**Background**

We build small water turbines for mills and weirs. They turn at 800 to 900 rpm. Stock generators want 1,500 rpm, and the belt drives in between are our most frequent repair. We need a low-speed permanent magnet generator that couples straight to the turbine, 300 a year.

**Goals**

- 25 kW at 800 rpm, and 30 kW at 900 rpm in high water, both continuous in still air of up to 40 °C. Winter starts at -25 °C.
- Three-phase output for the site's converter, which accepts 350 to 520 V between lines under load.
- Starting torque under 10 N m, so that the turbine starts in low water.
- Bearing life of 40,000 hours with 4 kN across the middle of the shaft end. The attendant calls monthly; nothing may need care more often.
- It survives a short circuit of its output, and 1,100 rpm until the turbine's gate closes.
- Factory cost of EUR 3,500 or less.

**Constraints**

- At most 450 mm long with the shaft end, 530 wide and 500 high; at most 150 kg, without cable.
- Shaft axis 230 mm above the foundation. Four M16 foundation bolts, 130 mm apart along the shaft and 336 across.
- Shaft end 60 m6 x 105 with a DIN 6885 keyway, for a coupling of 135 mm outside diameter.
- Above shaft height, the turbine's coupling guard closes flat on the drive end, outside a circle of 210 mm.
- IP54. Winding tests to IEC 60034-1.
- No cooling water on site.

The maker is an electrical machine works with winding, varnishing, turning, milling, grinding, sheet metal, welding and paint shops. It buys from foundries (sand, gravity and pressure), forges, extruders, press shops, plastics and rubber moulders, magnet makers and bearing dealers.

---

**What the turbine and the air demand**

30 kW at 900 rpm is 318 N m, or about 340 N m at the shaft with losses. A short circuit may reach 1,100 N m for a moment, by estimate. The harder demand is heat: 25 kW costs about 1,300 W (copper 750, iron 450, the rest 100), and still air must take it away.

**Twenty-four poles, with the coils outside**

An outer rotor gives the magnets more radius, but shuts the winding inside, away from the air. I put the stator outside, against the shell, and the magnets on an inner drum.

24 poles give 160 Hz at 800 rpm. With 12 poles each pole carries twice the flux, so at the same flux density the 7.7 mm yoke and the 9.2 mm rotor rim both double. That adds some 16 kg of steel and lengthens the coil ends.

The core is 140 mm long with a 260 mm bore and 72 slots, one coil side in each. A phase has twelve coils of 10 turns. At 2.9 mWb a pole and a skew factor of 0.958, 4.44 x 160 x 120 x 0.0029 x 0.958 gives about 237 V a phase. Eight 1.18 mm wires in parallel make 8.75 mm², which carries 38 A at 4.3 A/mm².

Three slots a pole would cog, so each pole is four magnet blocks, each turned 1.25° from the last: together one slot pitch.

**Losing 1,300 W without a fan**

A fan and cowl behind the machine would take about 80 mm, and the length from 400 to 480. So the shell is finned. With plates and cradle it offers about 1.2 m², which at 11 W/m²K sheds 13 W/K. 1,300 W then put the shell 100 K above the air, at 140 °C. Everything inside follows from that: class H insulation, silicone cable, 180 °C adhesive and heat-stabilised bearings.

The shell is 6063 aluminium. Iron of the same section adds 27 kg and breaks the mass limit. Cast in one piece, it needs a mould with 54 deep fins; extruded in one piece, a press for a 423 mm circle. Three equal segments need one die 354 mm wide. They are welded in double vees, aged, then bored to 344 mm.

**Holding the core when the shell lets go**

The core is ground 0.4 mm over the bore. At 150 °C the shell has 0.6 mm of play and the core drops in against a shoulder. But aluminium outgrows steel by about 0.004 mm a kelvin here, so the grip is gone with the shell near 128 °C and the core a little hotter, below the running temperature. Six 8 mm radial dowels therefore carry the torque: 1,100 N m / 0.172 m / 6 is 1.07 kN each, 21 MPa in shear. Heat-conducting paste fills the joint.

**Two plates and nine long bolts**

The end plates centre in the bore on 4 mm spigots. At 300 a year a steel die for a 426 mm plate doesn't pay, so they are sand cast in A356, with draft and turning stock. Caps are turned from 6061 billet.

Nine M12 bolts run through channels that the extrusion gives for nothing; tapped holes would put every load on aluminium threads. The shell grows more than the bolts: 21 kN at assembly becomes 12 kN at -25 °C and 48 kN at the thermistors' 170 °C trip, by estimate. Flanges of 26 mm on 13.5 mm holes spread 48 kN to 124 MPa; the castings yield at 165 when cold. The preload left after a long hot soak has to be measured. The five upper heads are sunk flush, for the coupling guard.

**Shaft, bearings and grease**

4 kN at the middle of the shaft end puts 4 x 300 / 210 = 5.7 kN on the drive bearing. A 6314 is rated at about 108 kN, so its basic life is over 100,000 hours at 900 rpm. The rear 6311 floats on a wave spring. An O-ring round each outer ring stops it creeping in its warm seat.

Sealed bearings can't be refilled, and at 130 °C one filling lasts an estimated 14,000 hours. So the outer cap in front and the rear cap each have a nipple and a plugged outlet. Straight in the front cap, a nipple above shaft height would lie inside the coupling guard, and one below it would bring the grease gun against the turning coupling. So the front ports stand on an 80 mm radius, the inlet 12° below shaft height and the outlet at the bottom, and an elbow in each turns nipple and plug outward, 30 mm clear of the coupling.

**Magnets on a hot drum**

Hub, laser-cut web and tube rim are S355, welded, relieved and turned true. The flux in the rim is steady, so it needs no laminations. The magnets are N42UH, 8 mm thick: a short circuit at the trip drives them to an estimated 550 kA/m, and the grade bears about 650. At 1,100 rpm each 54 g block pulls with 89 N, 0.1 MPa on its glue; a 0.6 mm glass wrap is the second hold. That leaves a running gap of 1.05 mm.

**Getting the cable out**

A terminal box about 100 mm deep breaks the width limit on the side, the height limit on top and the length limit behind. Instead one 17 mm cable is brazed to the winding and leaves through a low duct cast on the rear plate. The star point is a copper strip inside the coil ends.

**Feet**

The plates reach to 17 mm above the foundation. A cradle bent from one 9.53 mm steel blank fits under them and shares the four lowest tie bolts. It needs no tooling.

**Getting a magnetised rotor in**

The stator is wound, varnished and shrunk into the welded shell, then dowelled. The rear plate is threaded over the cable. The rotor is balanced, given its bearings and drive plate, and lowered in with the shell upright. The magnets pull sideways with about 3 kN per millimetre off centre, so a mandrel on the shaft's tail enters the rear bearing seat before they reach the core. The upper bolts, wave spring and rear cap follow. Then the machine goes into its cradle, gets the four long bolts and is painted and tested.

**Check against the brief**

- 25 kW at 40 °C: to be tested; the winding is estimated at 154 °C without the frame's guard.
- 30 kW at 40 °C: missed. The winding would reach 172 °C and trip, so 30 kW hold at best up to 35 °C, by estimate 3 K below the trip without the guard. Core and shell must grow into the 50 mm of length to spare, less what the frame's guard takes behind, with fewer, thicker turns; heat and mass need a new sum.
- -25 °C: to be tested; the bolts keep 12 kN unless heat has relaxed them.
- Voltage: missed in frost, otherwise to be tested; calculated at 384 V with hot magnets at 25 kW, and at 900 rpm some 500 V with magnets at 20 °C, close to the 520 V limit or past it in frost (about 525 V at -25 °C). The new winding must give 5% less: 365 V hot, about 500 V in frost at 30 kW, both to be measured. At light load it gives up to 7% more, so the manual has the converter take up load in frost at 800 rpm, at some 475 V, before the turbine runs up to 900.
- Starting torque: to be tested; cogging under 5 N m expected, plus the drag of seal and bearings.
- Bearing life: not shown. The basic rating gives over 100,000 hours, of 40,000 asked, if regreased; the life with the grease's thin oil film at 130 °C has to be worked out.
- Care: met, regreasing every 2,000 running hours, or 83 days, against monthly calls.
- Short circuit and 1,100 rpm: missed in frost by the cable's rating, otherwise to be tested. Unloaded in frost, even the new winding gives some 650 V at that speed: the 600 V cable must become a 1,000 V one, and the buyer be asked what the converter bears.
- Size: met as drawn, 400 x 478 x 443 mm over duct, gland and cradle, of 450 x 530 x 500.
- Mass: about 125 kg by estimate, before the longer core and the frame's guard; to be weighed.
- Axis height, foundation bolts, shaft end, coupling and guard: met as drawn, with 230 mm, 130 x 336, 60 m6 x 105, 7 mm from coupling to elbows, and nothing proud above shaft height outside the 200 mm cap.
- IP54 and winding tests: to be tested.
- Cost: not costed; parts and hours have to be summed against the EUR 3,500. The single extrusion die, sand castings and bent cradle serve it.

Weak spots: the 0.4 mm shrink is far beyond a common press fit, and stresses the shell most in frost: 130 MPa under the bolt channels, where 6063-T6 yields at some 170 when new. Its strength after years at 140 °C has to be tested. When hot, the core hangs on its dowels, whose holes need a check for wear after a long run. The frame burns the hand and must stand out of reach: it needs a guard of open wire mesh within the size limits, over the drive plate below shaft height too, with the nipples and outlets of both caps piped out through it, the front ones clear of the coupling; the air and radiant heat that it holds back count in the new heat sum. Its mesh, its distance from the frame and its fixing have to be worked out with the longer shell. Greasing can't be skipped.

The model that follows has neither this guard with its front and rear grease pipes nor the longer core and shell with their new winding, nor the 1,000 V cable. All of it holds up release: guard and grease pipes for the attendant, core and winding for 30 kW and the converter, the cable for 1,100 rpm.

design.py (build123d, millimetres) builds the pieces and their assembly, and ends with product, the parts list, where each made piece names the folder of its shop programs. Its other words: bodies: what moves as one, the first standing still; joins: how the copies of a body hold; joints: a tree, each at 0 in the pose drawn; after: joints that move first; flexible: thin and springy; cables: drawn only; order: each copy with the way it comes from, and how far; show: about six seconds of the product at work; stands: false if it is held, hung or bolted down; mounted: what a wall, door or bench holds; along: threaded on before the wire is fixed; in_place: wound, tied or threaded where it sits; yearly: how many are made in a year; spec: the ratings, loads, sizes and flows of such a product; drives: what moves each axis; tools: tool points with their payload; harnesses: wires and cables with their ends, holds and runs, cut to length. Part 1 of 3:

FILE: design.py
"""Gearless permanent magnet generator: 25 kW, 380 V at 800 rpm; 30 kW, 430 V at 900 rpm.

Round pieces are built about their own Z, which lies along the shaft (+x) in the machine.
Angles about the shaft run from the far side (+y) over the top.
"""

from math import atan2, cos, degrees, radians, sin, tan

from build123d import *


# Rating, with the magnets at 145 C: 2.9 mWb a pole in 120 turns give 234 V a phase at 160 Hz, and 222 V on a resistive load.
# The teeth carry 1.6 T, the yoke 1.5 T; cogging is under 5 N m, the efficiency 95%.
# A water turbine gives this speed directly, a wind rotor through a gearbox of its own.
# It has no fan, and is rated in still air of 40 C (IC410), where the frame sheds 13 W/K. At 25 kW the class H winding
# reaches 154 C, the shell 141 C and the plates 130 C, so it stands out of reach. 30 kW hold in still air up to 35 C.
WATTS, VOLTS, AMPS, RPM, TOP_AMPS, TOP_RPM = 25000, 380, 38, 800, 41, 900
WATTS_LOST, TRIP_CELSIUS = 1300, 170

# Main sizes
AXIS_HEIGHT = 230
HOUSING_LENGTH = 226
PLATE_D = 426
DRIVE_RIM, REAR_RIM = 18, 8
PLATE_EDGE = 1
DRIVE_JOINT, REAR_JOINT = HOUSING_LENGTH / 2, -HOUSING_LENGTH / 2
DRIVE_FACE, REAR_FACE = DRIVE_JOINT + DRIVE_RIM, REAR_JOINT - REAR_RIM
MIDDLE = (DRIVE_FACE + REAR_FACE) / 2
LEAD_IN, BROKEN, SCREW_POINT, GLUE = 1, 0.5, 0.6, 0.03

# Housing: three extruded segments, each with three ribs and eighteen fins
SEGMENTS, RIBS, FINS_A_BAY = 3, 9, 6
SEGMENT_ARC, RIB_PITCH, FIN_PITCH = 360 / SEGMENTS, 360 / RIBS, 6
TOP = 90
FIN_ROOT_R, FIN_TIP_R = 190, 210
FIN_ROOT, FIN_TIP, FIN_FILLET, FIN_EDGE = 5, 2.5, 1.5, 1
RIB_D, RIB_TOP_R, RIB_VALLEY_R = 22, 211.5, 201
SEAM_LAND_R, SEAM_FILLET = 194, 6
BEAD_WIDTH, BEAD_RISE, RIPPLES, RIPPLE_DEPTH = 12, 2, 40, 0.3
SEAM_ROOT_R, SEAM_BEVEL, SEAM_SUNK = (184, 187), 35, 1  # double vee: root face, bevel, and the inner weld under the bore
HOUSING_RAW_BORE, HOUSING_BORE, CORE_STOP_BORE, CORE_STOP = 335, 344, 339, 4

# Tie bolts: one under each rib, from the drive plate to a flanged lock nut on the rear plate, of class 10.9, drawn up to 21 kN.
# The shell makes that 12 kN at -25 C and 48 kN at the thermistors' trip, which is 124 MPa under the flanges of head and nut.
BOLT_R, BOLT_D, BOLT_HEAD_D, BOLT_HEAD_EDGE = 183, 12, 18, 1
BOLT_PITCH, BOLT_THREAD, BOLT_POINT, BOLT_NECK = 1.75, 49, 1, 0.6  # ISO 888 thread length
BOLT_SOCKET, BOLT_SOCKET_DEPTH = 10, 6  # ISO 4762
BOLT_HOLE, TIE_CHANNEL = 13.5, (22, 13)  # the channel is oblong, which eases the hoop stress round it
BOLT_FLANGE, BOLT_FLANGE_RIM = 3, 2  # the head's flange, as wide as the nut's
COUNTERBORE_D, COUNTERBORE_DEPTH = 28, BOLT_D
NUT_HEX, NUT_HEIGHT, NUT_CROWN, NUT_CROWN_D, NUT_CROWN_EDGE = 17, 14, 2, 16.5, 1.5
FLANGE_D, FLANGE_RIM, FLANGE_TOP, FLANGE_HEIGHT = 26, 2.5, 21.5, 5  # as wide as an ISO 4161 flange
# The bolts end flush with their nuts, at lengths that no stock screw has
TIE_LENGTH = DRIVE_FACE - BOLT_D - REAR_FACE + NUT_HEIGHT
BOLT_ANGLES = [TOP + k * RIB_PITCH for k in range(-2, RIBS - 2)]
UPPER_BOLTS, CRADLE_BOLTS = BOLT_ANGLES[:5], BOLT_ANGLES[5:]

# Cradle
CRADLE_SHEET = 9.53
CRADLE_BEND = 8  # inside radius, the least that the brake gives this plate
CRADLE_INSIDE = DRIVE_FACE - REAR_FACE  # bent to +0.6/0, and drawn as the tie bolts pull the cheeks in
CRADLE_TIE_LENGTH = round(CRADLE_INSIDE + 2 * CRADLE_SHEET + NUT_HEIGHT)
CRADLE_WIDTH, CRADLE_HEIGHT = 474, 181
CHEEK_KNEE, CHEEK_SLOPE, CHEEK_CORNER = 22, 20, 35
SADDLE_R, SADDLE_CORNER = 152, 4
WINDOW = (155, 196)
FOOT_PITCH, FOOT_SLOT = (130, 336), (25, 18)  # for M16 foundation bolts

# Bearings (bore, outside, width, over the inner ring), heat-stabilised and filled with polyurea grease for 160 C; seal and rings.
# Each has one shield (Z), toward the winding, and is open to the grease in its cap.
DRIVE_BEARING = (70, 150, 35, 95.6)  # ISO 15 size 6314, located
REAR_BEARING = (55, 120, 29, 75.8)  # ISO 15 size 6311, floating
DRIVE_BEARING_X, REAR_BEARING_X = 93, -114
BALL_SHARE, BALL_PLAY, RING_GAP, RING_EDGE = 0.32, 0.05, 0.3, 0.3
JOURNAL_FIT, SEAT_PLAY = 0.012, 0.02  # k6 and H7
SEAL, SEAL_LIP, SEAL_WALL, LIP_LAND = (70, 90, 10), 69.6, 2.5, 1  # DIN 3760
CLIP_THICK, CLIP_GROOVE, CLIP_SINK, CLIP_BAND = 2.5, 2.65, 1.5, 6.4  # DIN 471 for 70
CLIP_TAPER, CLIP_GAP, CLIP_LUG, CLIP_EYE, CLIP_LUG_AT = 1.2, 5, 7, 3, (4.5, 9)
CREEP_CORD, CREEP_GROOVE = 3, (2.5, 4)  # ISO 3601 O-ring round each bearing: groove's depth and width
WAVE_OD, WAVE_ID, WAVE_STRIP, WAVES, WAVE_ROOM, WAVE_PRESS = 119.6, 105, 0.8, 6, 3, 0.2

# Plates: sand castings in temper T6 (165 MPa yield), measured along the shaft from their joint faces, which are bedded in sealant
CAST_STOCK, CAST_FILLET, CAST_EDGE, DRAFT = 4, 3, 1.5, 5
SPIGOT_LENGTH, SPIGOT_WALL, SPIGOT_PLAY = 4, 6, 0.04  # H7/h6
DRIVE_HUB_R, DRIVE_HUB_IN = 96, -24
POCKET_R, POCKET_DEPTH, POCKET_RIB, POCKET_CORNER = (106, 158), 7, 12, 10
REAR_HUB_R, REAR_HUB_IN, REAR_RECESS_R = 75, 30, 81
REAR_RIBS, REAR_POCKET_R, REAR_POCKET_DEPTH = 6, (88, 140), 5
REAR_BACK = -REAR_RIM - CAST_STOCK
BAND_R, BAND_CORNER = 147, 16  # the milled seat of nuts and cradle
OUTLET_ANGLE, OUTLET_AXIS, OUTLET_LAND = -3, -16.5, 50  # the cable duct
OUTLET_FOOT, OUTLET_START, OUTLET_KNEE, OUTLET_FACE = 64, 84, 158, 211
OUTLET_SLOPE, OUTLET_BEND = 20, 40
OUTLET_R, OUTLET_WALL, OUTLET_BORE = 17, 5, 21
GLAND_D, GLAND_PITCH, GLAND_THREAD, GLAND_TAPPED, GLAND_DRILLED = 25, 1.5, 8, 12, 17  # EN 62444 M25
GROMMET_D, GROMMET_BORE, GROMMET_LENGTH, GROMMET_COLLAR = 20.8, 18, 39, (23, 8.5)
GLAND_HEX, GLAND_HEIGHT, GLAND_BORE, GLAND_INSERT = 30, 30, 19, 12
GLAND_BODY, GLAND_NECK, GLAND_NUT, GLAND_DOME = 6, 5, 13, 5
CABLE_D = 17  # the round sheath on which the gland's insert closes

# Drains: a breathing plug in each plate at the bore's lowest point, where the sunk inner weld is a gutter
DRAIN_R, DRAIN_ANGLE, DRAIN_NOTCH = 170, TOP + 180, 28  # the cheeks are notched for a socket
DRAIN_D, DRAIN_PITCH, DRAIN_THREAD = 12, 1.5, 7  # EN 60423 M12
DRAIN_HEX, DRAIN_HEAD, DRAIN_BORE, DRAIN_PORT = 17, 8, 8, 3

# Earth: two screws outside the rear plate, for the earth lead and for the foundation's bond, each with 15 or more of thread
PAD_D, PAD_FACE, PAD_BOSS, PAD_STOCK, PAD_TAPPED, PAD_DRILLED = 22, -15, 14, 2, 20, 23
EARTH_R, EARTH_ANGLES, LUG_ANGLE = 114, (-27, -49), -18
EARTH_D, EARTH_CORE, EARTH_SCREW = 8, 6.8, 20
HEX_HEADS = {6: (10, 4), 8: (13, 5.3)}  # ISO 4017
SPRING_WASHER, BIMETAL_WASHER = (8.4, 18, 2), (8.5, 18, 1)  # DIN 6796 for M8; copper-clad aluminium
LUG_PALM, LUG_BARREL, LUG_REACH = (8.4, 18, 1.5), (4.5, 7, 10), 16

# Lifting points: a blind thread in each plate, above the shaft, for an eye bolt that comes off on site
EYE_D, EYE_CORE, EYE_TAPPED, EYE_DRILLED = 10, 8.5, 19.5, 22  # DIN 580 M10
EYE_R, EYE_BOSS_D, EYE_BOSS_LENGTH, EYE_LAND = 117, 24, 28, 42

# Jacking screws: parked in the drive plate with thread locker, they push its spigot out of the shell for service
JACKS, JACK_D, JACK_LENGTH, JACK_SOCKET, JACK_SUNK = 3, 10, 16, (5, 4), 1  # ISO 4026 M10
JACK_ANGLES = [TOP - RIB_PITCH / 2 + k * 360 / JACKS for k in range(JACKS)]

# Bearing caps; their bolts are set with thread locker. While the seal is changed, a stud in one bolt's place keeps the inner cap.
OUTER_CAP_D, INNER_CAP_D, CAP_PLAY, CAP_LAND, CAP_FILLET = 200, 191, 0.1, 7, 2
OUTER_CAP_FLANGE, OUTER_CAP_RECESS, INNER_CAP_FLANGE, CAP_NOSE_D, CAP_NOSE = 7, 1, 12, 105, 15
CAP_BOLTS, CAP_BOLT_R, CAP_BOLT_START = 4, 86, 45
CAP_BOLT_D, CAP_BOLT_PITCH, CAP_BOLT_HOLE, CAP_BOLT = 8, 1.25, 9, 60
CAP_WASHER = (8.7, 16, 1)  # bonded seal for M8
# The outer cap's O-ring lies outside its bolts, whose holes run through into the machine
CAP_RING_BORE, CAP_RING_CORD, CAP_GROOVE = 185, 2, (1.5, 2.8)  # ISO 3601: groove's depth and width
END_PLAY = 0.2  # it lets both caps seat on the plate; the wave spring holds the bearing against the outer one
REAR_CAP_D, REAR_CAP_FLANGE, REAR_RING_BORE = 158, 6, 124
REAR_BOLT_R, REAR_BOLT_D, REAR_BOLT_HOLE, REAR_BOLT = 70, 6, 6.6, 20
REAR_BOLT_CORE, REAR_BOLT_TAPPED, REAR_BOLT_DRILLED = 5, 16, 19

# Regreasing: outer and rear cap are packed, and each has a nipple on the far side and a plugged outlet at the bottom.
# The drive bearing takes 26 g and the rear one 17 g every 2,000 hours, with the plug out.
GREASE_D, GREASE_PITCH, GREASE_THREAD = 8, 1, 5.5  # DIN 158 M8 x 1 taper, drawn parallel
GREASE_IN, GREASE_OUT = -12, DRAIN_ANGLE  # the inlet is below shaft height, outside the coupling guard
DRIVE_GREASE_R, REAR_GREASE_R, GREASE_NOTCH = 80, 43, 12
GREASE_ELBOW = (17, 11, 13, 7)  # reach, width, height and the mouth's height; it passes a coupling of 135
NIPPLE_HEX, NIPPLE_HEIGHT, NIPPLE_HEAD_D, NIPPLE_NECK_D, NIPPLE_TIP_D = (9, 3), 9.5, 6.5, 4.5, 3.5  # DIN 71412 A
GREASE_PLUG, GREASE_PLUG_SOCKET = 8, (4, 4)  # DIN 906

# Shaft, measured from the middle of the housing
SHAFT_D, SHAFT_END, SHAFT_CHAMFER = 60, 253, 1.5
COUPLING_SEAT = SHAFT_D + 0.02  # ISO 286 m6
SHAFT_SHOULDER = SHAFT_END - 105  # ISO 775, short series
SEAL_LEAD_IN = (2, 4)  # ISO 6194-1: depth and length
KEYWAY, KEYWAY_X, KEYWAY_ANGLE = (90, 18, 7), 201, 108  # DIN 6885: length, width, depth
KEYWAY_EDGE = 0.3
CENTRE_D, CENTRE_PITCH, CENTRE_TAPPED, CENTRE_DRILLED = 20, 2.5, 42, 53  # DIN 332 D M20
CENTRE = (31.3, 21, 15)  # cone's mouth, bore, depth: for the coupling's screw in front, the guide mandrel behind
RELIEF_R, RELIEF_DEPTH, RELIEF_WIDTH, RELIEF_RAMP = 0.8, 0.3, 2.5, 15  # DIN 509 E
SEAL_TRACK, HUB_PILOT = 69.95, 69.8  # bearing and hub pass over these freely
COLLAR_D, HUB_BORE, HUB_FIT = 82, 70, 0.06
ROTOR_KEY, ROTOR_KEY_SEAT, HUB_KEYWAY = (90, 20, 12), 7.5, 4.9  # DIN 6885

# Stator: 72 slots, one coil side in each, twelve coils of 10 turns a phase
CORE_BORE, CORE_LENGTH = 260, 140
CORE_BACK, CORE_FRONT = MIDDLE - CORE_LENGTH / 2, MIDDLE + CORE_LENGTH / 2
# The core is ground to the measured bore, +0.04/0, and bedded in heat-conducting paste. At -25 C the shell's wall carries 55 MPa,
# its seams 45 and the webs under the tie channels 130. The fit runs out with the shell at 128 C, and has 0.1 of play at the trip.
CORE_FIT = 0.4
# Two radial dowels in each segment hold the core against turning and sliding, and keep it centred as the shell outgrows it.
# Each stands between two fins and behind a tooth. The 1,100 N m of a short circuit put 1.1 kN on each: 40 MPa on its holes.
PIN_D, PIN_LENGTH, PIN_CHAMFER = 8, 22, 0.8  # ISO 2338 m6
PIN_ANGLE, PIN_OFFSETS, PIN_SUNK = RIB_PITCH / 2, (-CORE_LENGTH / 4, CORE_LENGTH / 4), 1
PIN_FIT, PIN_DRILL, PIN_DRILLED, PIN_REAMED = 0.02, 7.8, 6.2, 5.7  # tight in the shell, H7 in the core
PIN_ANGLES = [TOP + PIN_ANGLE + k * SEGMENT_ARC for k in range(SEGMENTS)]
CORE_WELDS, WELD_GROOVE_R, WELD_GROOVE_DEPTH, WELD_GROOVE_START = 9, 3, 1.5, 27.5
SLOTS, PHASES, COIL_SPAN = 72, 3, 3
SLOT_PITCH, COILS = 360 / SLOTS, SLOTS // 2
TURNS, STRANDS, WIRE_D = 10, 8, 1.18
TOOTH, SLOT_MOUTH = 5.6, 2.8
SLOT_LIP_R, SLOT_NECK_R, WEDGE_R, SLOT_ROUND_R = 131, 132, 132.9, 160.3
PAPER, CUFF, CLOSER_LAP, WEDGE_PLAY = 0.3, 6.5, 6.5, 0.8
COIL_R = WEDGE_R + PAPER
COIL_STRAIGHT, COIL_GATHER, COIL_OVERHANG = 8, 14, 32  # beyond the core
COIL_END, COIL_END_CORNER = (9.2, 16.6), 4  # section of a coil's end
COIL_OUTER_R, COIL_INNER_R = 159.5, 139
JUMPER_D, JUMPER_WALL, JUMPER_BARE = 5, 0.5, 15  # the bundle, its sleeve, and each end's length within its coil
JUMPER_OVERHANG, JOINT_OVERHANG, STAR_OVERHANG = 35.2, 36.1, 24
JOINT_REACH, SLEEVE_LAP, SLEEVE_BORE, SLEEVE_WALL = 19, (14, 16), 6.8, 0.7  # the leads' joints
SLEEVE_GRIP = 0.2
FIRST_SLOT = 67.5
PHASE_PAPER, PHASE_PAPER_CORNER, PHASE_PAPER_SHIFT = (54, 18), 2, 9
LACINGS, LACING_TAPE, LACING_R, LACING_UNDER, LACING_CORNER = 18, (2, 0.5), (135.5, 161.3), 10.2, 2
LACING_SHOULDER, LACING_RIDGE_R = 29.5, 148
# The star link stands 35 inside the coil ends, so that brazing it spares enamel and liners
LINK_R, LINK_SHEET, LINK_WIDTH, LINK_PAST, LINK_CORNER = 93, 1.9, 12, 3, 2  # it runs 3 degrees past the outer tails
STAR_LAP = (4.8, 2.4)  # a tail's stripped wires on the link, four wide and two high
STAR_TAPE, STAR_TAPE_LAP = 0.6, 28  # the wrap's build, and its length on each tail's enamel
THERMISTOR, THERMISTOR_EDGE = (2.5, 4, 12), 1  # DIN 44082, in its cap

# Rotor: 24 poles of four blocks, stepped through one slot pitch against cogging
POLES, BLOCKS = 24, 4
POLE_PITCH, SKEW_STEP, BLOCK_PITCH = 360 / POLES, SLOT_PITCH / BLOCKS, CORE_LENGTH / BLOCKS
BLOCK_STEPS = [k - (BLOCKS - 1) / 2 for k in range(BLOCKS)]
# A short circuit at the trip drives the magnets to 550 kA/m; N42UH bears some 650 at 160 C
MAGNET_THICK, MAGNET_WIDTH, MAGNET_LENGTH = 8, 26, 34.6
MAGNET_BED = 0.15  # the glue line, which takes up the rim's growth with heat under a magnet that doesn't grow
SPACER_WIDTH, SPACER_THICK, SPACER_CORNER = 5.1, 6, 2.5
END_RING, END_RING_PLAY, WRAP = 8, 0.2, 0.6
RIM_D, RIM_BORE, RIM_LENGTH = 240.4, 222, CORE_LENGTH + 2 * END_RING
MAGNET_R = RIM_D / 2 + MAGNET_BED + MAGNET_THICK
HUB_D, HUB_LENGTH = 110, 110
WEB_SHEET, WEB_STOP, WEB_PLAY = 15.88, 2, 0.8
WEB_HOLES, WEB_HOLE_D, WEB_HOLE_R = 6, 22, 83
# The finished rotor is balanced to G6.3 by washers on two of the threads between the web's holes, set with thread locker.
# As drawn, they make up for the keyways, with half a key in the shaft's end.
BALANCE_D, BALANCE_CORE, BALANCE_SCREW = 6, 5, 12
BALANCE_WASHER, BALANCE_WEIGHTS, BALANCE_STACK = (6.4, 12, 1.6), 2, 1  # ISO 7089 for M6
BALANCE_ANGLES = [(k + 0.5) * 360 / WEB_HOLES for k in range(WEB_HOLES)]

UPRIGHT = (Align.CENTER, Align.CENTER, Align.MIN)
HANGING = (Align.CENTER, Align.CENTER, Align.MAX)


def polar(r, angle, z=0):
    return Vector(r * cos(radians(angle)), r * sin(radians(angle)), z)


def radius_of(point):
    return Vector(point.X, point.Y).length


def half_section(points):
    """The outline of a round piece: (r, z), or (r, z, radius) at a rounded corner."""
    with BuildSketch(Plane.XZ) as outline:
        with BuildLine():
            Polyline(*[corner[:2] for corner in points], close=True)
        make_face()
        for r, z, radius in [corner for corner in points if len(corner) == 3]:
            fillet(outline.vertices().sort_by_distance((r, z))[0], radius)
    return outline.sketch


def sector(r0, r1, start, end):
    with BuildSketch() as outline:
        Circle(r1)
        Circle(r0, mode=Mode.SUBTRACT)
        Polygon((0, 0), *[polar(2 * r1, a) for a in (start, (start + end) / 2, end)], align=None, mode=Mode.INTERSECT)
    return outline.sketch


def drill_point(d):
    return d / 2 / tan(radians(59))


def tapped_hole(d, tapped, core, drilled):
    """The room of a blind thread below z = 0, with its drill's point."""
    with BuildPart() as room:
        revolve(half_section([(0, 0), (d / 2, 0), (d / 2, -tapped), (core / 2, -tapped),
                              (core / 2, -drilled), (0, -drilled - drill_point(core))]), Axis.Z)
    return room.part


def ring(bore, outside, length):
    with BuildPart() as tube:
        with BuildSketch():
            Circle(outside / 2)
            Circle(bore / 2, mode=Mode.SUBTRACT)
        extrude(amount=length)
    return tube.part


# ---------------------------------------------------------------- frame

def cheek_outline():
    foot = CRADLE_WIDTH / 2
    top = foot - (CRADLE_HEIGHT - CHEEK_KNEE) * tan(radians(CHEEK_SLOPE))
    with BuildSketch() as cheek:
        Polygon((-foot, 0), (foot, 0), (foot, CHEEK_KNEE), (top, CRADLE_HEIGHT),
                (-top, CRADLE_HEIGHT), (-foot, CHEEK_KNEE), align=None)
        fillet(cheek.vertices().group_by(Axis.Y)[-1], CHEEK_CORNER)
        with Locations((0, AXIS_HEIGHT)):
            Circle(SADDLE_R, mode=Mode.SUBTRACT)
            SlotCenterToCenter(2 * DRAIN_R, DRAIN_NOTCH, rotation=DRAIN_ANGLE, mode=Mode.SUBTRACT)
        fillet([v for v in cheek.vertices() if abs(Vector(v.X, v.Y - AXIS_HEIGHT).length - SADDLE_R) < 0.001], SADDLE_CORNER)
        with Locations([polar(BOLT_R, a) + (0, AXIS_HEIGHT) for a in CRADLE_BOLTS]):
            Circle(BOLT_HOLE / 2, mode=Mode.SUBTRACT)
    return cheek.sketch


def floor_openings():
    with BuildSketch() as openings:
        Rectangle(*WINDOW)
        with GridLocations(*FOOT_PITCH, 2, 2):
            SlotOverall(*FOOT_SLOT)
    return openings.sketch


def make_cradle():
    with BuildPart() as cradle:
        with BuildSketch(Plane.XZ):
            with Locations((0, CRADLE_HEIGHT)):
                RectangleRounded(CRADLE_INSIDE + 2 * CRADLE_SHEET, 2 * CRADLE_HEIGHT, CRADLE_BEND + CRADLE_SHEET)
                RectangleRounded(CRADLE_INSIDE, 2 * (CRADLE_HEIGHT - CRADLE_SHEET), CRADLE_BEND, mode=Mode.SUBTRACT)
        extrude(amount=CRADLE_WIDTH / 2, both=True)
        extrude(Plane.YZ * cheek_outline(), amount=CRADLE_INSIDE, both=True, mode=Mode.INTERSECT)
        extrude(floor_openings(), amount=CRADLE_SHEET, mode=Mode.SUBTRACT)
        # The cut edges of outline, window and slots are rounded on both faces
        cut = cradle.edges().filter_by(lambda edge: not edge.is_closed and round(edge.length, 2) not in (CRADLE_SHEET, CRADLE_WIDTH))
        fillet(cut, BROKEN)
    return cradle.part


SEGMENT_RIBS = (-RIB_PITCH, 0, RIB_PITCH)


def seam_vee(root, mouth):
    """The groove of one side of a seam on +X, between two radii."""
    half = abs(mouth - root) * tan(radians(SEAM_BEVEL))
    with BuildSketch() as vee:
        Polygon((root, 0), *[(mouth, side * half) for side in ((-1, 1) if mouth > root else (1, -1))], align=None)
    return vee.sketch


def segment_profile():
    """The extrusion, about +X, with a tie bolt's channel under each rib. Both edges are bevelled for a double vee."""
    half = SEGMENT_ARC / 2
    beside_rib = (RIB_PITCH - (FINS_A_BAY - 1) * FIN_PITCH) / 2
    fins = [bay * RIB_PITCH + beside_rib + k * FIN_PITCH for bay in range(-2, 2) for k in range(FINS_A_BAY)]
    with BuildSketch() as fin:
        Polygon((FIN_ROOT_R - 1, -FIN_ROOT / 2), (FIN_TIP_R, -FIN_TIP / 2),
                (FIN_TIP_R, FIN_TIP / 2), (FIN_ROOT_R - 1, FIN_ROOT / 2), align=None)
        fillet(fin.vertices().group_by(Axis.X)[-1], FIN_EDGE)
    with BuildSketch() as profile:
        Circle(FIN_ROOT_R)
        with Locations([Rot(Z=a) for a in fins if abs(a) < half]):
            add(fin.sketch)
        for a in SEGMENT_RIBS:
            add(sector(BOLT_R, RIB_VALLEY_R, a - beside_rib, a + beside_rib))
        with Locations([polar(RIB_TOP_R - RIB_D / 2, a) for a in SEGMENT_RIBS]):
            Circle(RIB_D / 2)
        for a in (-half, half):
            add(sector(BOLT_R, SEAM_LAND_R, a - FIN_PITCH / 2, a + FIN_PITCH / 2))
        add(sector(HOUSING_RAW_BORE / 2, PLATE_D / 2, -half, half), mode=Mode.INTERSECT)

        def corners(r):
            return profile.vertices().filter_by(lambda v: abs(radius_of(v) - r) < 0.001).sort_by(Axis.Y)

        fillet(corners(FIN_ROOT_R)[1:-1] + corners(RIB_VALLEY_R), FIN_FILLET)
        fillet([corners(FIN_ROOT_R)[0], corners(FIN_ROOT_R)[-1]], SEAM_FILLET)
        with Locations(Rot(Z=-half), Rot(Z=half)):
            add(seam_vee(SEAM_ROOT_R[0], HOUSING_RAW_BORE / 2 - 1), mode=Mode.SUBTRACT)
            add(seam_vee(SEAM_ROOT_R[1], SEAM_LAND_R + 1), mode=Mode.SUBTRACT)
        with Locations([Rot(Z=a) * Pos(X=BOLT_R) for a in SEGMENT_RIBS]):
            SlotOverall(*TIE_CHANNEL, rotation=90, mode=Mode.SUBTRACT)
    return profile.sketch


def housing_bores():
    """(r, z) of the two bores, each from its mouth; the land between them is the core's stop."""
    bore = HOUSING_BORE / 2
    return [[(bore + LEAD_IN, mouth), (bore, mouth + way * LEAD_IN), (bore, floor)]
            for mouth, floor, way in ((DRIVE_JOINT, CORE_BACK, -1), (REAR_JOINT, CORE_BACK - CORE_STOP, 1))]


def pin_seats(r, angle, middle=0):
    """The mouths of one pair of dowel holes, looking outward."""
    return [Plane(polar(r, angle, middle + z), z_dir=polar(1, angle)) for z in PIN_OFFSETS]


SHELL_PIN_SEATS = pin_seats(FIN_ROOT_R, PIN_ANGLE, MIDDLE)
CORE_PIN_SEATS = [seat for a in PIN_ANGLES for seat in pin_seats((HOUSING_BORE + CORE_FIT) / 2, a - FIRST_SLOT)]


def make_housing_segment():
    with BuildPart() as segment:
        extrude(Pos(Z=REAR_JOINT) * segment_profile(), amount=HOUSING_LENGTH, dir=(0, 0, 1))
        Cylinder(CORE_STOP_BORE / 2, HOUSING_LENGTH, mode=Mode.SUBTRACT)
        for bore in housing_bores():
            revolve(half_section([(0, bore[0][1]), *bore, (0, bore[-1][1])]), Axis.Z, mode=Mode.SUBTRACT)
        with Locations(SHELL_PIN_SEATS):
            Hole((PIN_D - PIN_FIT) / 2, PIN_LENGTH)
    return segment.part


def make_outer_weld():
    """The filler as laid in the outer vee, with its rippled crown."""
    bead_r, pitch = (BEAD_WIDTH ** 2 / 4 + BEAD_RISE ** 2) / (2 * BEAD_RISE), HOUSING_LENGTH / RIPPLES
    middle, crown = SEAM_LAND_R + BEAD_RISE - bead_r, SEAM_LAND_R + BEAD_RISE
    ripples = [(r, REAR_JOINT + (k + part) * pitch) for k in range(RIPPLES) for r, part in ((crown - RIPPLE_DEPTH, 0), (crown, 0.2))]
    with BuildPart() as weld:
        revolve(half_section([(middle, REAR_JOINT), *ripples, (crown - RIPPLE_DEPTH, DRIVE_JOINT), (middle, DRIVE_JOINT)]),
                Axis((middle, 0, 0), (0, 0, 1)))
        Cylinder(SEAM_LAND_R, HOUSING_LENGTH, mode=Mode.SUBTRACT)
        extrude(seam_vee(SEAM_ROOT_R[1], SEAM_LAND_R + RIPPLE_DEPTH / 2), amount=HOUSING_LENGTH / 2, both=True)
    return weld.part


def make_inner_weld():
    """The filler as laid in the inner vee and dressed, clear of the core."""
    with BuildPart() as weld:
        extrude(seam_vee(SEAM_ROOT_R[0], HOUSING_BORE / 2 + SEAM_SUNK), amount=HOUSING_LENGTH / 2, both=True)
    return weld.part


def lean(height):
    """How far a cast wall of that height leans."""
    return abs(height) * tan(radians(DRAFT))


def cast_rim(back, way):
    """(r, z) of a plate's rim and spigot as cast, from its back over the parting; way points into the machine."""
    face, tip = way * CAST_STOCK, way * (SPIGOT_LENGTH + CAST_STOCK)
    rim, outside, inside = PLATE_D / 2 + CAST_STOCK, HOUSING_BORE / 2 + CAST_STOCK, HOUSING_BORE / 2 - SPIGOT_WALL
    widest = rim + lean(back - face)
    return [(widest - lean(back / 2), back), (widest, back / 2), (rim, face), (outside + SPIGOT_LENGTH, face, CAST_FILLET),
            (outside, tip), (inside + lean(CAST_STOCK), tip), (inside - lean(SPIGOT_LENGTH), 0, CAST_FILLET)]


def turned_rim(back, way):
    """The same as turned: edge, rim, joint face and spigot."""
    rim, r, tip = PLATE_D / 2, (HOUSING_BORE - SPIGOT_PLAY) / 2, way * SPIGOT_LENGTH
    return [(rim - PLATE_EDGE, back), (rim, back + way * PLATE_EDGE), (rim, -way * BROKEN), (rim - BROKEN, 0),
            (r, 0), (r, tip - way * BROKEN), (r - BROKEN, tip)]


def pockets(radii, ribs, depth):
    """The hollows between a plate's ribs, which are given as angle: width."""
    with BuildPart() as hollows:
        with BuildSketch() as outline:
            Circle(radii[1])
            Circle(radii[0], mode=Mode.SUBTRACT)
            for angle, width in ribs.items():
                Rectangle(PLATE_D, width, rotation=angle, align=(Align.MIN, Align.CENTER), mode=Mode.SUBTRACT)
            fillet(outline.vertices(), POCKET_CORNER)
        extrude(amount=depth, taper=DRAFT)
        fillet(hollows.edges().group_by(Axis.Z)[-1], CAST_FILLET)
    return hollows.part


def level_edges(edges, z, radii):
    """Those edges that lie at the height z, between two radii."""
    level = edges.filter_by_position(Axis.Z, z - 0.01, z + 0.01)
    return level.filter_by(lambda edge: radii[0] - 1 < radius_of(edge @ 0.5) < radii[1] + 1)


def drive_disc(section):
    """The drive plate's body, with a rib under each tie bolt. The top rib is wider, and carries the lifting point's boss."""
    ribs, boss = {a: EYE_LAND if a == TOP else POCKET_RIB for a in BOLT_ANGLES}, EYE_BOSS_LENGTH - DRIVE_RIM
    with BuildPart() as disc:
        revolve(half_section(section), Axis.Z)
        add(pockets(POCKET_R, ribs, POCKET_DEPTH), mode=Mode.SUBTRACT)
        fillet(level_edges(disc.edges(), 0, POCKET_R), CAST_EDGE)
        with Locations(polar(EYE_R, TOP)):
            Cone(EYE_BOSS_D / 2, EYE_BOSS_D / 2 + lean(boss), boss, align=HANGING)
        fillet(disc.edges(Select.LAST).filter_by(GeomType.CIRCLE).sort_by(SortBy.RADIUS)[-1], CAST_FILLET)
    return disc.part


def creep_seat(bearing, z):
    """(r, z) of the groove for the O-ring that keeps a bearing from creeping in its warm aluminium seat."""
    mouth, floor = bearing[1] / 2 - LEAD_IN, bearing[1] / 2 + CREEP_GROOVE[0]
    return [(r, z + side * CREEP_GROOVE[1] / 2) for r, side in ((mouth, -1), (floor, -1), (floor, 1), (mouth, 1))]


DRIVE_CREEP_X, REAR_CREEP_X = DRIVE_BEARING_X + DRIVE_BEARING[2] / 2, REAR_BEARING_X + REAR_BEARING[2] / 2
DRIVE_CREEP_BORE, REAR_CREEP_BORE = (bearing[1] + 2 * (CREEP_GROOVE[0] - CREEP_CORD) for bearing in (DRIVE_BEARING, REAR_BEARING))
DRIVE_CREEP_SEAT = creep_seat(DRIVE_BEARING, DRIVE_CREEP_X - DRIVE_JOINT)
DRIVE_SEAT_R, REAR_SEAT_R = (DRIVE_BEARING[1] + SEAT_PLAY) / 2, (REAR_BEARING[1] + SEAT_PLAY) / 2
DRIVE_SEAT = [(DRIVE_SEAT_R + LEAD_IN, DRIVE_HUB_IN), (DRIVE_SEAT_R, DRIVE_HUB_IN + LEAD_IN),
              (DRIVE_SEAT_R, DRIVE_RIM - BROKEN), (DRIVE_SEAT_R + BROKEN, DRIVE_RIM)]


def cap_groove(bore, face, way):
    """(r, z) of the groove for the O-ring under a cap; way points into the plate."""
    inside, outside, floor = bore / 2, bore / 2 + CAP_GROOVE[1], face + way * CAP_GROOVE[0]
    return [(inside, floor), (outside, floor), (outside, face - way), (inside, face - way)]


def make_drive_plate():
    with BuildPart() as plate:
        add(drive_disc([
            *DRIVE_SEAT, *turned_rim(DRIVE_RIM, -1), (HOUSING_BORE / 2 - SPIGOT_WALL, -SPIGOT_LENGTH),
            cast_rim(DRIVE_RIM, -1)[-1], (DRIVE_HUB_R + lean(DRIVE_HUB_IN), 0, CAST_FILLET), (DRIVE_HUB_R, DRIVE_HUB_IN)]))
        revolve(half_section(DRIVE_CREEP_SEAT), Axis.Z, mode=Mode.SUBTRACT)
        revolve(half_section(cap_groove(CAP_RING_BORE, DRIVE_RIM, -1)), Axis.Z, mode=Mode.SUBTRACT)
        with Locations([polar(BOLT_R, a, DRIVE_RIM) for a in UPPER_BOLTS]):
            CounterBoreHole(BOLT_HOLE / 2, COUNTERBORE_D / 2, COUNTERBORE_DEPTH)
        with Locations([polar(BOLT_R, a) for a in CRADLE_BOLTS]):
            Hole(BOLT_HOLE / 2)
        with PolarLocations(CAP_BOLT_R, CAP_BOLTS, CAP_BOLT_START):
            Hole(CAP_BOLT_HOLE / 2)
        with Locations([polar(BOLT_R, a) for a in JACK_ANGLES]):
            Hole(JACK_D / 2)
        with Locations(polar(DRAIN_R, DRAIN_ANGLE)):
            Hole(DRAIN_D / 2)
        with Locations(polar(EYE_R, TOP, DRIVE_RIM)):
            add(tapped_hole(EYE_D, EYE_TAPPED, EYE_CORE, EYE_DRILLED), mode=Mode.SUBTRACT)
        chamfer(level_edges(plate.edges(), DRIVE_RIM, (OUTER_CAP_D / 2, BOLT_R + COUNTERBORE_D / 2)), BROKEN)
    return plate.part


REAR_SEAT = [(REAR_SEAT_R + BROKEN, -REAR_RIM), (REAR_SEAT_R, BROKEN - REAR_RIM),
             (REAR_SEAT_R, REAR_HUB_IN - LEAD_IN), (REAR_SEAT_R + LEAD_IN, REAR_HUB_IN)]
REAR_RECESS = [(0, -REAR_RIM), (REAR_RECESS_R, -REAR_RIM), (REAR_RECESS_R, REAR_BACK + BROKEN),
               (REAR_RECESS_R + 2 * BROKEN, REAR_BACK - BROKEN), (0, REAR_BACK - BROKEN)]
REAR_CREEP_SEAT = creep_seat(REAR_BEARING, REAR_CREEP_X - REAR_JOINT)
GLAND_SEAT = Plane(polar(OUTLET_FACE, OUTLET_ANGLE, OUTLET_AXIS), z_dir=polar(1, OUTLET_ANGLE))
OUTLET_DRILLED = OUTLET_FACE - OUTLET_KNEE + 2 * CAST_FILLET
EARTH_PADS = [Pos(polar(EARTH_R, a, PAD_FACE)) * Rot(X=180) for a in EARTH_ANGLES]
REAR_EYE = Pos(polar(EYE_R, TOP, REAR_BACK)) * Rot(X=180)
# Face, width, height inside the plate and blind thread of each boss
REAR_BOSSES = [*[(pad, PAD_D, PAD_BOSS, (EARTH_D, PAD_TAPPED, EARTH_CORE, PAD_DRILLED)) for pad in EARTH_PADS],
               (REAR_EYE, EYE_BOSS_D, EYE_BOSS_LENGTH + REAR_BACK, (EYE_D, EYE_TAPPED, EYE_CORE, EYE_DRILLED))]


def duct(half_width, base):
    """The cable duct along +X: round-backed, level from the rim to its knee, then sinking toward the hub."""
    mouth, flank = PLATE_D / 2 + 2 * CAST_STOCK, polar(half_width, -DRAFT) + (0, OUTLET_AXIS)
    foot = flank.X + lean(base - flank.Y)
    with BuildPart() as body:
        with BuildLine(Plane.XZ) as path:
            FilletPolyline((mouth, OUTLET_AXIS), (OUTLET_KNEE, OUTLET_AXIS),
                           (OUTLET_FOOT, OUTLET_AXIS + (OUTLET_KNEE - OUTLET_FOOT) * tan(radians(OUTLET_SLOPE))), radius=OUTLET_BEND)
        with BuildSketch(Plane.YZ.offset(mouth)):
            with BuildLine():
                Polyline((flank.X, flank.Y), (foot, base), (-foot, base), (-flank.X, flank.Y))
                ThreePointArc((-flank.X, flank.Y), (0, OUTLET_AXIS - half_width), (flank.X, flank.Y))
            make_face()
        sweep(path=path.wire())
    return body.part


def rear_casting():
    """The rear plate as it leaves the sand."""
    mouth, hub, bore = PLATE_D / 2 + PAD_STOCK, REAR_HUB_IN + CAST_STOCK, REAR_SEAT_R - CAST_STOCK
    crown, floor, along = OUTLET_AXIS - OUTLET_R - 1, REAR_BACK + REAR_POCKET_DEPTH, Rot(Z=OUTLET_ANGLE)
    ribs = {a: POCKET_RIB if a else OUTLET_LAND for a in range(0, 360, 360 // REAR_RIBS)}
    bosses = []
    for face, d, inside, _ in REAR_BOSSES:
        x, y, z = face.position
        bosses += [(Pos(x, y, floor) * Rot(X=180), d, floor - z + PAD_STOCK), (Pos(x, y), d, inside)]
    with BuildPart() as hump:
        add(duct(OUTLET_R, 0))
        revolve(half_section([(0, REAR_BACK), (mouth, REAR_BACK), (mouth - lean(crown - REAR_BACK), crown), (0, crown)]),
                Axis.Z, mode=Mode.INTERSECT)
    with BuildPart() as channel:
        with BuildSketch(Plane.XZ):
            Polygon((OUTLET_START, 0), (OUTLET_START + lean(crown), crown), (OUTLET_KNEE - lean(crown), crown),
                    (OUTLET_KNEE, 0), align=None)
        extrude(amount=OUTLET_LAND / 2, both=True)
        add(duct(OUTLET_R - OUTLET_WALL, CAST_STOCK), mode=Mode.INTERSECT)
        walls = channel.faces().filter_by(lambda face: abs(face.normal_at().X) > 0.9)
        fillet(walls.edges().filter_by(lambda edge: edge.center().Z < -0.1), CAST_FILLET)
    with BuildPart() as casting:
        revolve(half_section([
            (bore, REAR_BACK), *cast_rim(REAR_BACK, 1), (REAR_HUB_R + lean(hub), 0, CAST_FILLET), (REAR_HUB_R, hub), (bore, hub),
            (bore - lean(hub - REAR_BACK / 2), REAR_BACK / 2)]), Axis.Z)
        add(Pos(Z=REAR_BACK) * along * pockets(REAR_POCKET_R, ribs, REAR_POCKET_DEPTH), mode=Mode.SUBTRACT)
        fillet(level_edges(casting.edges(), REAR_BACK, REAR_POCKET_R), CAST_EDGE)
        add(along * hump.part)
        fillet(level_edges(casting.edges(Select.LAST), REAR_BACK, (REAR_HUB_R, mouth)), CAST_FILLET)
        add(along * channel.part, mode=Mode.SUBTRACT)
        fillet(level_edges(casting.edges(), 0, (OUTLET_START, OUTLET_KNEE)), CAST_EDGE)
        for place, d, height in bosses:
            with Locations(place):
                Cone(d / 2 + lean(height), d / 2, height, align=UPRIGHT)
            fillet(casting.edges(Select.LAST).filter_by(GeomType.CIRCLE).sort_by(SortBy.RADIUS)[-1], CAST_FILLET)
    return casting.part


def band_outline(outside):
    """The milled seat of nuts and cradle, which leaves the plate's middle and the duct's land standing."""
    with BuildSketch() as band:
        Circle(outside)
        Circle(BAND_R, mode=Mode.SUBTRACT)
        Rectangle(2 * outside, OUTLET_LAND, rotation=OUTLET_ANGLE, align=(Align.MIN, Align.CENTER), mode=Mode.SUBTRACT)
        fillet(band.vertices().sort_by(radius_of)[:2], BAND_CORNER)
    return band.sketch

def make_rear_plate():
    """The bearing's seat runs right through, so that it guides the mandrel on which the rotor goes in and out."""
    rim, beyond = turned_rim(-REAR_RIM, 1), PLATE_D
    with BuildPart() as plate:
        add(rear_casting())
        # Rim, joint face and spigot; hub face, bearing seat and the cap's recess
        revolve(half_section([(rim[0][0], -beyond), *rim, (OUTLET_KNEE, SPIGOT_LENGTH), (OUTLET_KNEE, REAR_HUB_IN),
                              (beyond, REAR_HUB_IN)]), Axis.Z, mode=Mode.SUBTRACT)
        revolve(half_section([(0, -REAR_RIM), *REAR_SEAT, (OUTLET_START, REAR_HUB_IN), (0, beyond)]), Axis.Z, mode=Mode.SUBTRACT)
        revolve(half_section(REAR_CREEP_SEAT), Axis.Z, mode=Mode.SUBTRACT)
        revolve(half_section(cap_groove(REAR_RING_BORE, -REAR_RIM, 1)), Axis.Z, mode=Mode.SUBTRACT)
        revolve(half_section(REAR_RECESS), Axis.Z, mode=Mode.SUBTRACT)
        with Locations(Pos(Z=-REAR_RIM) * Rot(X=180)):
            with PolarLocations(REAR_BOLT_R, CAP_BOLTS, CAP_BOLT_START):
                add(tapped_hole(REAR_BOLT_D, REAR_BOLT_TAPPED, REAR_BOLT_CORE, REAR_BOLT_DRILLED), mode=Mode.SUBTRACT)
        extrude(Pos(Z=-REAR_RIM) * band_outline(beyond), amount=-CAST_STOCK, mode=Mode.SUBTRACT)
        chamfer(level_edges(plate.edges(Select.LAST), REAR_BACK, (BAND_R, FIN_ROOT_R)), BROKEN)
        # Gland seat
        with Locations(GLAND_SEAT):
            Box(PLATE_D, PLATE_D, GLAND_HEIGHT, align=UPRIGHT, mode=Mode.SUBTRACT)
            Cylinder(GLAND_D / 2, GLAND_TAPPED, align=HANGING, mode=Mode.SUBTRACT)
            Cylinder((GLAND_D - GLAND_PITCH) / 2, GLAND_DRILLED, align=HANGING, mode=Mode.SUBTRACT)
            Cylinder(OUTLET_BORE / 2, OUTLET_DRILLED, align=HANGING, mode=Mode.SUBTRACT)
        flat = plate.faces().filter_by(GLAND_SEAT).sort_by(Axis.X)[-1].outer_wire().edges().sort_by(Axis.Z)
        chamfer([*flat.filter_by_position(Axis.Z, -beyond, REAR_BACK + BROKEN), flat[-1]], BROKEN)
        for face, d, _, hole in REAR_BOSSES:
            with Locations(face):
                Cylinder(d / 2 + 1, PAD_STOCK, align=UPRIGHT, mode=Mode.SUBTRACT)
                add(tapped_hole(*hole), mode=Mode.SUBTRACT)
            chamfer(plate.edges().filter_by(GeomType.CIRCLE).filter_by(lambda edge: edge.arc_center == face.position), BROKEN)
        with Locations([polar(BOLT_R, a) for a in BOLT_ANGLES]):
            Hole(BOLT_HOLE / 2)
        with Locations(polar(DRAIN_R, DRAIN_ANGLE)):
            Hole(DRAIN_D / 2)
    return plate.part


def grommet_outline():
    """(r, z) of the outside and of the bell-mouthed bore, each from the nose."""
    r, bore, collar, nose = GROMMET_D / 2, GROMMET_BORE / 2, GROMMET_COLLAR[0] / 2, -GROMMET_LENGTH
    return ([(r, nose), (r, 0), (collar, 0), (collar, GROMMET_COLLAR[1])],
            [(r, nose), (bore, nose, LEAD_IN), (bore, GROMMET_COLLAR[1])])


def make_lead_grommet():
    """It lines the duct's bore and keeps the leads off its edge. The gland shuts its collar in."""
    outside, bore = grommet_outline()
    with BuildPart() as grommet:
        revolve(half_section(outside[1:] + bore[::-1]), Axis.Z)
    return grommet.part


CAP_SPIGOT_R = (DRIVE_BEARING[1] - CAP_PLAY) / 2
CAP_RECESS_R = DRIVE_BEARING[1] / 2 - CAP_LAND
OUTER_CAP_X, INNER_CAP_X = DRIVE_FACE, DRIVE_JOINT + DRIVE_HUB_IN
BEARING_CLIP_X = DRIVE_BEARING_X + DRIVE_BEARING[2]
OUTER_CAP_SPIGOT, INNER_CAP_SPIGOT = OUTER_CAP_X - BEARING_CLIP_X, DRIVE_BEARING_X - END_PLAY - INNER_CAP_X
SEAL_FLOOR = CAP_NOSE - SEAL[2]


def cap_spigot(rim, tip, way):
    """(r, z) from the land that locates the bearing's outer ring to the flange's edge."""
    return [(CAP_SPIGOT_R - BROKEN, tip), (CAP_SPIGOT_R, tip + way * BROKEN), (CAP_SPIGOT_R, 0),
            (rim - BROKEN, 0), (rim, way * BROKEN)]


def grease_ports(r):
    return [Rot(Z=a) * Pos(X=r) for a in (GREASE_IN, GREASE_OUT)]


def outer_cap_outline():
    """Spigot, nose, seal seat and recess, each from its end face."""
    rim, nose, seat, lip = OUTER_CAP_D / 2, CAP_NOSE_D / 2, SEAL[1] / 2, SEAL[0] / 2 + 4
    return (cap_spigot(rim, -OUTER_CAP_SPIGOT, 1),
            [(nose - LEAD_IN, CAP_NOSE), (nose, CAP_NOSE - LEAD_IN), (nose, OUTER_CAP_FLANGE, CAP_FILLET),
             (rim - LEAD_IN, OUTER_CAP_FLANGE), (rim, OUTER_CAP_FLANGE - LEAD_IN)],
            [(seat + BROKEN, CAP_NOSE), (seat, CAP_NOSE - LEAD_IN), (seat, SEAL_FLOOR), (lip, SEAL_FLOOR)],
            [(CAP_RECESS_R, -OUTER_CAP_SPIGOT), (CAP_RECESS_R, OUTER_CAP_RECESS, CAP_FILLET),
             (lip + BROKEN, OUTER_CAP_RECESS), (lip, OUTER_CAP_RECESS + BROKEN)])


def make_outer_cap():
    spigot, nose, seat, recess = outer_cap_outline()
    with BuildPart() as cap:
        revolve(half_section(spigot + nose[::-1] + seat + recess[::-1]), Axis.Z)
        with PolarLocations(CAP_BOLT_R, CAP_BOLTS, CAP_BOLT_START):
            Hole(CAP_BOLT_HOLE / 2)
        # A notch in the spigot leads from each grease port into the recess
        with BuildSketch(Plane.XY.offset(OUTER_CAP_RECESS)):
            with Locations(grease_ports(DRIVE_GREASE_R - GREASE_NOTCH)):
                SlotCenterToCenter(2 * GREASE_NOTCH, GREASE_NOTCH)
        extrude(amount=-OUTER_CAP_RECESS - OUTER_CAP_SPIGOT, mode=Mode.SUBTRACT)
        with Locations(grease_ports(DRIVE_GREASE_R)):
            Hole(GREASE_D / 2)
    return cap.part


def inner_cap_outline():
    """Spigot, back edge, bore's mouth and recess, each from its end face."""
    rim, bore, back = INNER_CAP_D / 2, COLLAR_D / 2 + 1, -INNER_CAP_FLANGE
    return (cap_spigot(rim, INNER_CAP_SPIGOT, -1),
            [(rim - LEAD_IN, back), (rim, back + LEAD_IN)],
            [(bore + BROKEN, back), (bore, back + BROKEN)],
            [(CAP_RECESS_R, INNER_CAP_SPIGOT), (CAP_RECESS_R, 0, CAP_FILLET), (bore + BROKEN, 0), (bore, -BROKEN)])


def make_inner_cap():
    spigot, edge, mouth, recess = inner_cap_outline()
    with BuildPart() as cap:
        revolve(half_section(spigot + edge[::-1] + mouth + recess[::-1]), Axis.Z)
        with PolarLocations(CAP_BOLT_R, CAP_BOLTS, CAP_BOLT_START):
            Hole(CAP_BOLT_D / 2)
    return cap.part


REAR_CAP_SPIGOT = REAR_BEARING_X - WAVE_ROOM - REAR_FACE


def rear_cap_outline():
    """Spigot, back edge and recess, each from its end face."""
    rim, spigot, recess, tip = REAR_CAP_D / 2, (REAR_BEARING[1] - CAP_PLAY) / 2, WAVE_ID / 2 - 2, REAR_CAP_SPIGOT
    return ([(spigot - BROKEN, tip), (spigot, tip - BROKEN), (spigot, 0), (rim - BROKEN, 0), (rim, -BROKEN)],
            [(rim - LEAD_IN, -REAR_CAP_FLANGE), (rim, LEAD_IN - REAR_CAP_FLANGE)],
            [(recess, tip), (recess, 0, CAP_FILLET), (0, 0)])


def make_rear_cap():
    """It shuts the rear plate's bore, and its spigot is the wave spring's seat."""
    spigot, edge, recess = rear_cap_outline()
    with BuildPart() as cap:
        revolve(half_section([*spigot, *edge[::-1], (0, -REAR_CAP_FLANGE), *recess[::-1]]), Axis.Z)
        with PolarLocations(REAR_BOLT_R, CAP_BOLTS, CAP_BOLT_START):
            Hole(REAR_BOLT_HOLE / 2)
        with Locations(grease_ports(REAR_GREASE_R)):
            Hole(GREASE_D / 2)
    return cap.part


def tie_outline(length):
    """(r, z) of a tie bolt, from its point to its head."""
    r, head = BOLT_D / 2, BOLT_HEAD_D / 2
    return [(0, -length), (r - BOLT_POINT, -length), (r, BOLT_POINT - length), (r, 0, BOLT_NECK), (FLANGE_D / 2, 0),
            (FLANGE_D / 2, BOLT_FLANGE_RIM, BROKEN), (head, BOLT_FLANGE, BOLT_NECK), (head, BOLT_D, BOLT_HEAD_EDGE), (0, BOLT_D)]


def make_tie_bolt(length=TIE_LENGTH):
    with BuildPart() as bolt:
        revolve(half_section(tie_outline(length)), Axis.Z)
        with BuildSketch(Plane.XY.offset(BOLT_D)):
            RegularPolygon(BOLT_SOCKET / 2, 6, major_radius=False)
        extrude(amount=-BOLT_SOCKET_DEPTH, mode=Mode.SUBTRACT)
    return bolt.part


def make_cradle_tie_bolt():
    return make_tie_bolt(CRADLE_TIE_LENGTH)


# ---------------------------------------------------------------- stator

def slot_half_width(r, inset=0):
    """The teeth have parallel sides, so the slots widen outward."""
    return r * tan(radians(SLOT_PITCH / 2)) - (TOOTH / 2 + inset) / cos(radians(SLOT_PITCH / 2))


def slot_outline(start, inset=0):
    """A round-bottomed slot on +X, from the radius start outward."""
    bottom = slot_half_width(SLOT_ROUND_R, inset) * cos(radians(SLOT_PITCH / 2))
    flank = polar(bottom, 90 + SLOT_PITCH / 2) + (SLOT_ROUND_R, 0)
    neck = slot_half_width(start, inset)
    with BuildSketch() as slot:
        with BuildLine():
            Polyline((flank.X, flank.Y), (start, neck), (start, -neck), (flank.X, -flank.Y))
            ThreePointArc((flank.X, -flank.Y), (SLOT_ROUND_R + bottom, 0), (flank.X, flank.Y))
        make_face()
    return slot.sketch


def wedge_corners(play=0):
    """The coil presses the wedge onto the slopes of the tooth tips; its flanks have play."""
    mouth, neck = SLOT_MOUTH / 2, slot_half_width(SLOT_NECK_R)
    shoulder = SLOT_NECK_R - play / 2 * (SLOT_NECK_R - SLOT_LIP_R) / (neck - mouth)
    side = [(SLOT_LIP_R, mouth), (shoulder, neck - play / 2), (WEDGE_R, slot_half_width(WEDGE_R) - play / 2)]
    return [(r, -w) for r, w in side] + side[::-1]


def lamination_stack(outside):
    with BuildSketch() as slot:
        add(slot_outline(SLOT_NECK_R))
        Polygon(*wedge_corners(), align=None)
        with Locations((SLOT_LIP_R, 0)):
            Rectangle(4, SLOT_MOUTH)
    with BuildPart() as core:
        with BuildSketch():
            Circle(outside / 2)
            Circle(CORE_BORE / 2, mode=Mode.SUBTRACT)
            with PolarLocations(0, SLOTS):
                add(slot.sketch, mode=Mode.SUBTRACT)
            # The seams that hold the stack lie sunk in grooves, each behind a tooth
            with PolarLocations(HOUSING_BORE / 2 - WELD_GROOVE_DEPTH + WELD_GROOVE_R, CORE_WELDS, WELD_GROOVE_START):
                Circle(WELD_GROOVE_R, mode=Mode.SUBTRACT)
        extrude(amount=CORE_LENGTH / 2, both=True)
    return core.part


def make_stator_core():
    with BuildPart() as socket:
        revolve(half_section([(0, LEAD_IN), (PIN_D / 2, LEAD_IN), (PIN_D / 2, -PIN_REAMED), (PIN_DRILL / 2, -PIN_REAMED),
                              (PIN_DRILL / 2, -PIN_DRILLED), (0, -PIN_DRILLED - drill_point(PIN_DRILL))]), Axis.Z)
    with BuildPart() as core:
        add(lamination_stack(HOUSING_BORE + CORE_FIT))
        with Locations(CORE_PIN_SEATS):
            add(socket.part, mode=Mode.SUBTRACT)
    return core.part


def make_slot_liner():
    """An open U, whose edges stand under the tooth tips and leave the slot's mouth free for the wires."""
    with BuildPart() as liner:
        with BuildSketch():
            add(slot_outline(SLOT_NECK_R))
            add(slot_outline(SLOT_LIP_R, PAPER), mode=Mode.SUBTRACT)
        extrude(amount=CORE_LENGTH / 2 + CUFF, both=True)
    return liner.part


def closer_section():
    with BuildSketch() as section:
        add(slot_outline(WEDGE_R, PAPER))
        add(slot_outline(COIL_R, 2 * PAPER), mode=Mode.SUBTRACT)
        with Locations((WEDGE_R, 0)):
            Rectangle(2 * CLOSER_LAP, 2 * TOOTH, mode=Mode.INTERSECT)
        fillet(section.vertices().group_by(Axis.X)[1], PAPER)
    return section.sketch


def make_slot_closer():
    """It caps the coil after winding, and its legs lap the liner from inside."""
    with BuildPart() as closer:
        with BuildSketch() as section:
            add(closer_section())
            fillet(section.vertices().group_by(Axis.X)[0], 2 * PAPER)
        extrude(amount=CORE_LENGTH / 2 + CUFF, both=True)
    return closer.part


def make_slot_wedge():
    with BuildPart() as wedge:
        with BuildSketch():
            Polygon(*wedge_corners(WEDGE_PLAY), align=None)
        extrude(amount=CORE_LENGTH / 2 + CUFF, both=True)
    return wedge.part


def arch(start, end, crown, corner):
    """A path that rises along Z from start to the height crown, crosses, and comes down to end."""
    with BuildLine() as path:
        FilletPolyline(start, (start.X, start.Y, crown), (end.X, end.Y, crown), end, radius=corner)
    return path.wire()


COIL_FEET = (polar(COIL_OUTER_R, 0, CORE_LENGTH / 2 + COIL_GATHER),
             polar(COIL_INNER_R, COIL_SPAN * SLOT_PITCH, CORE_LENGTH / 2 + COIL_GATHER))
COIL_CHORD = COIL_FEET[0] - COIL_FEET[1]
COIL_SLANT = degrees(atan2(COIL_CHORD.Y, COIL_CHORD.X))
COIL_ACROSS = polar(1, COIL_SLANT + 90)
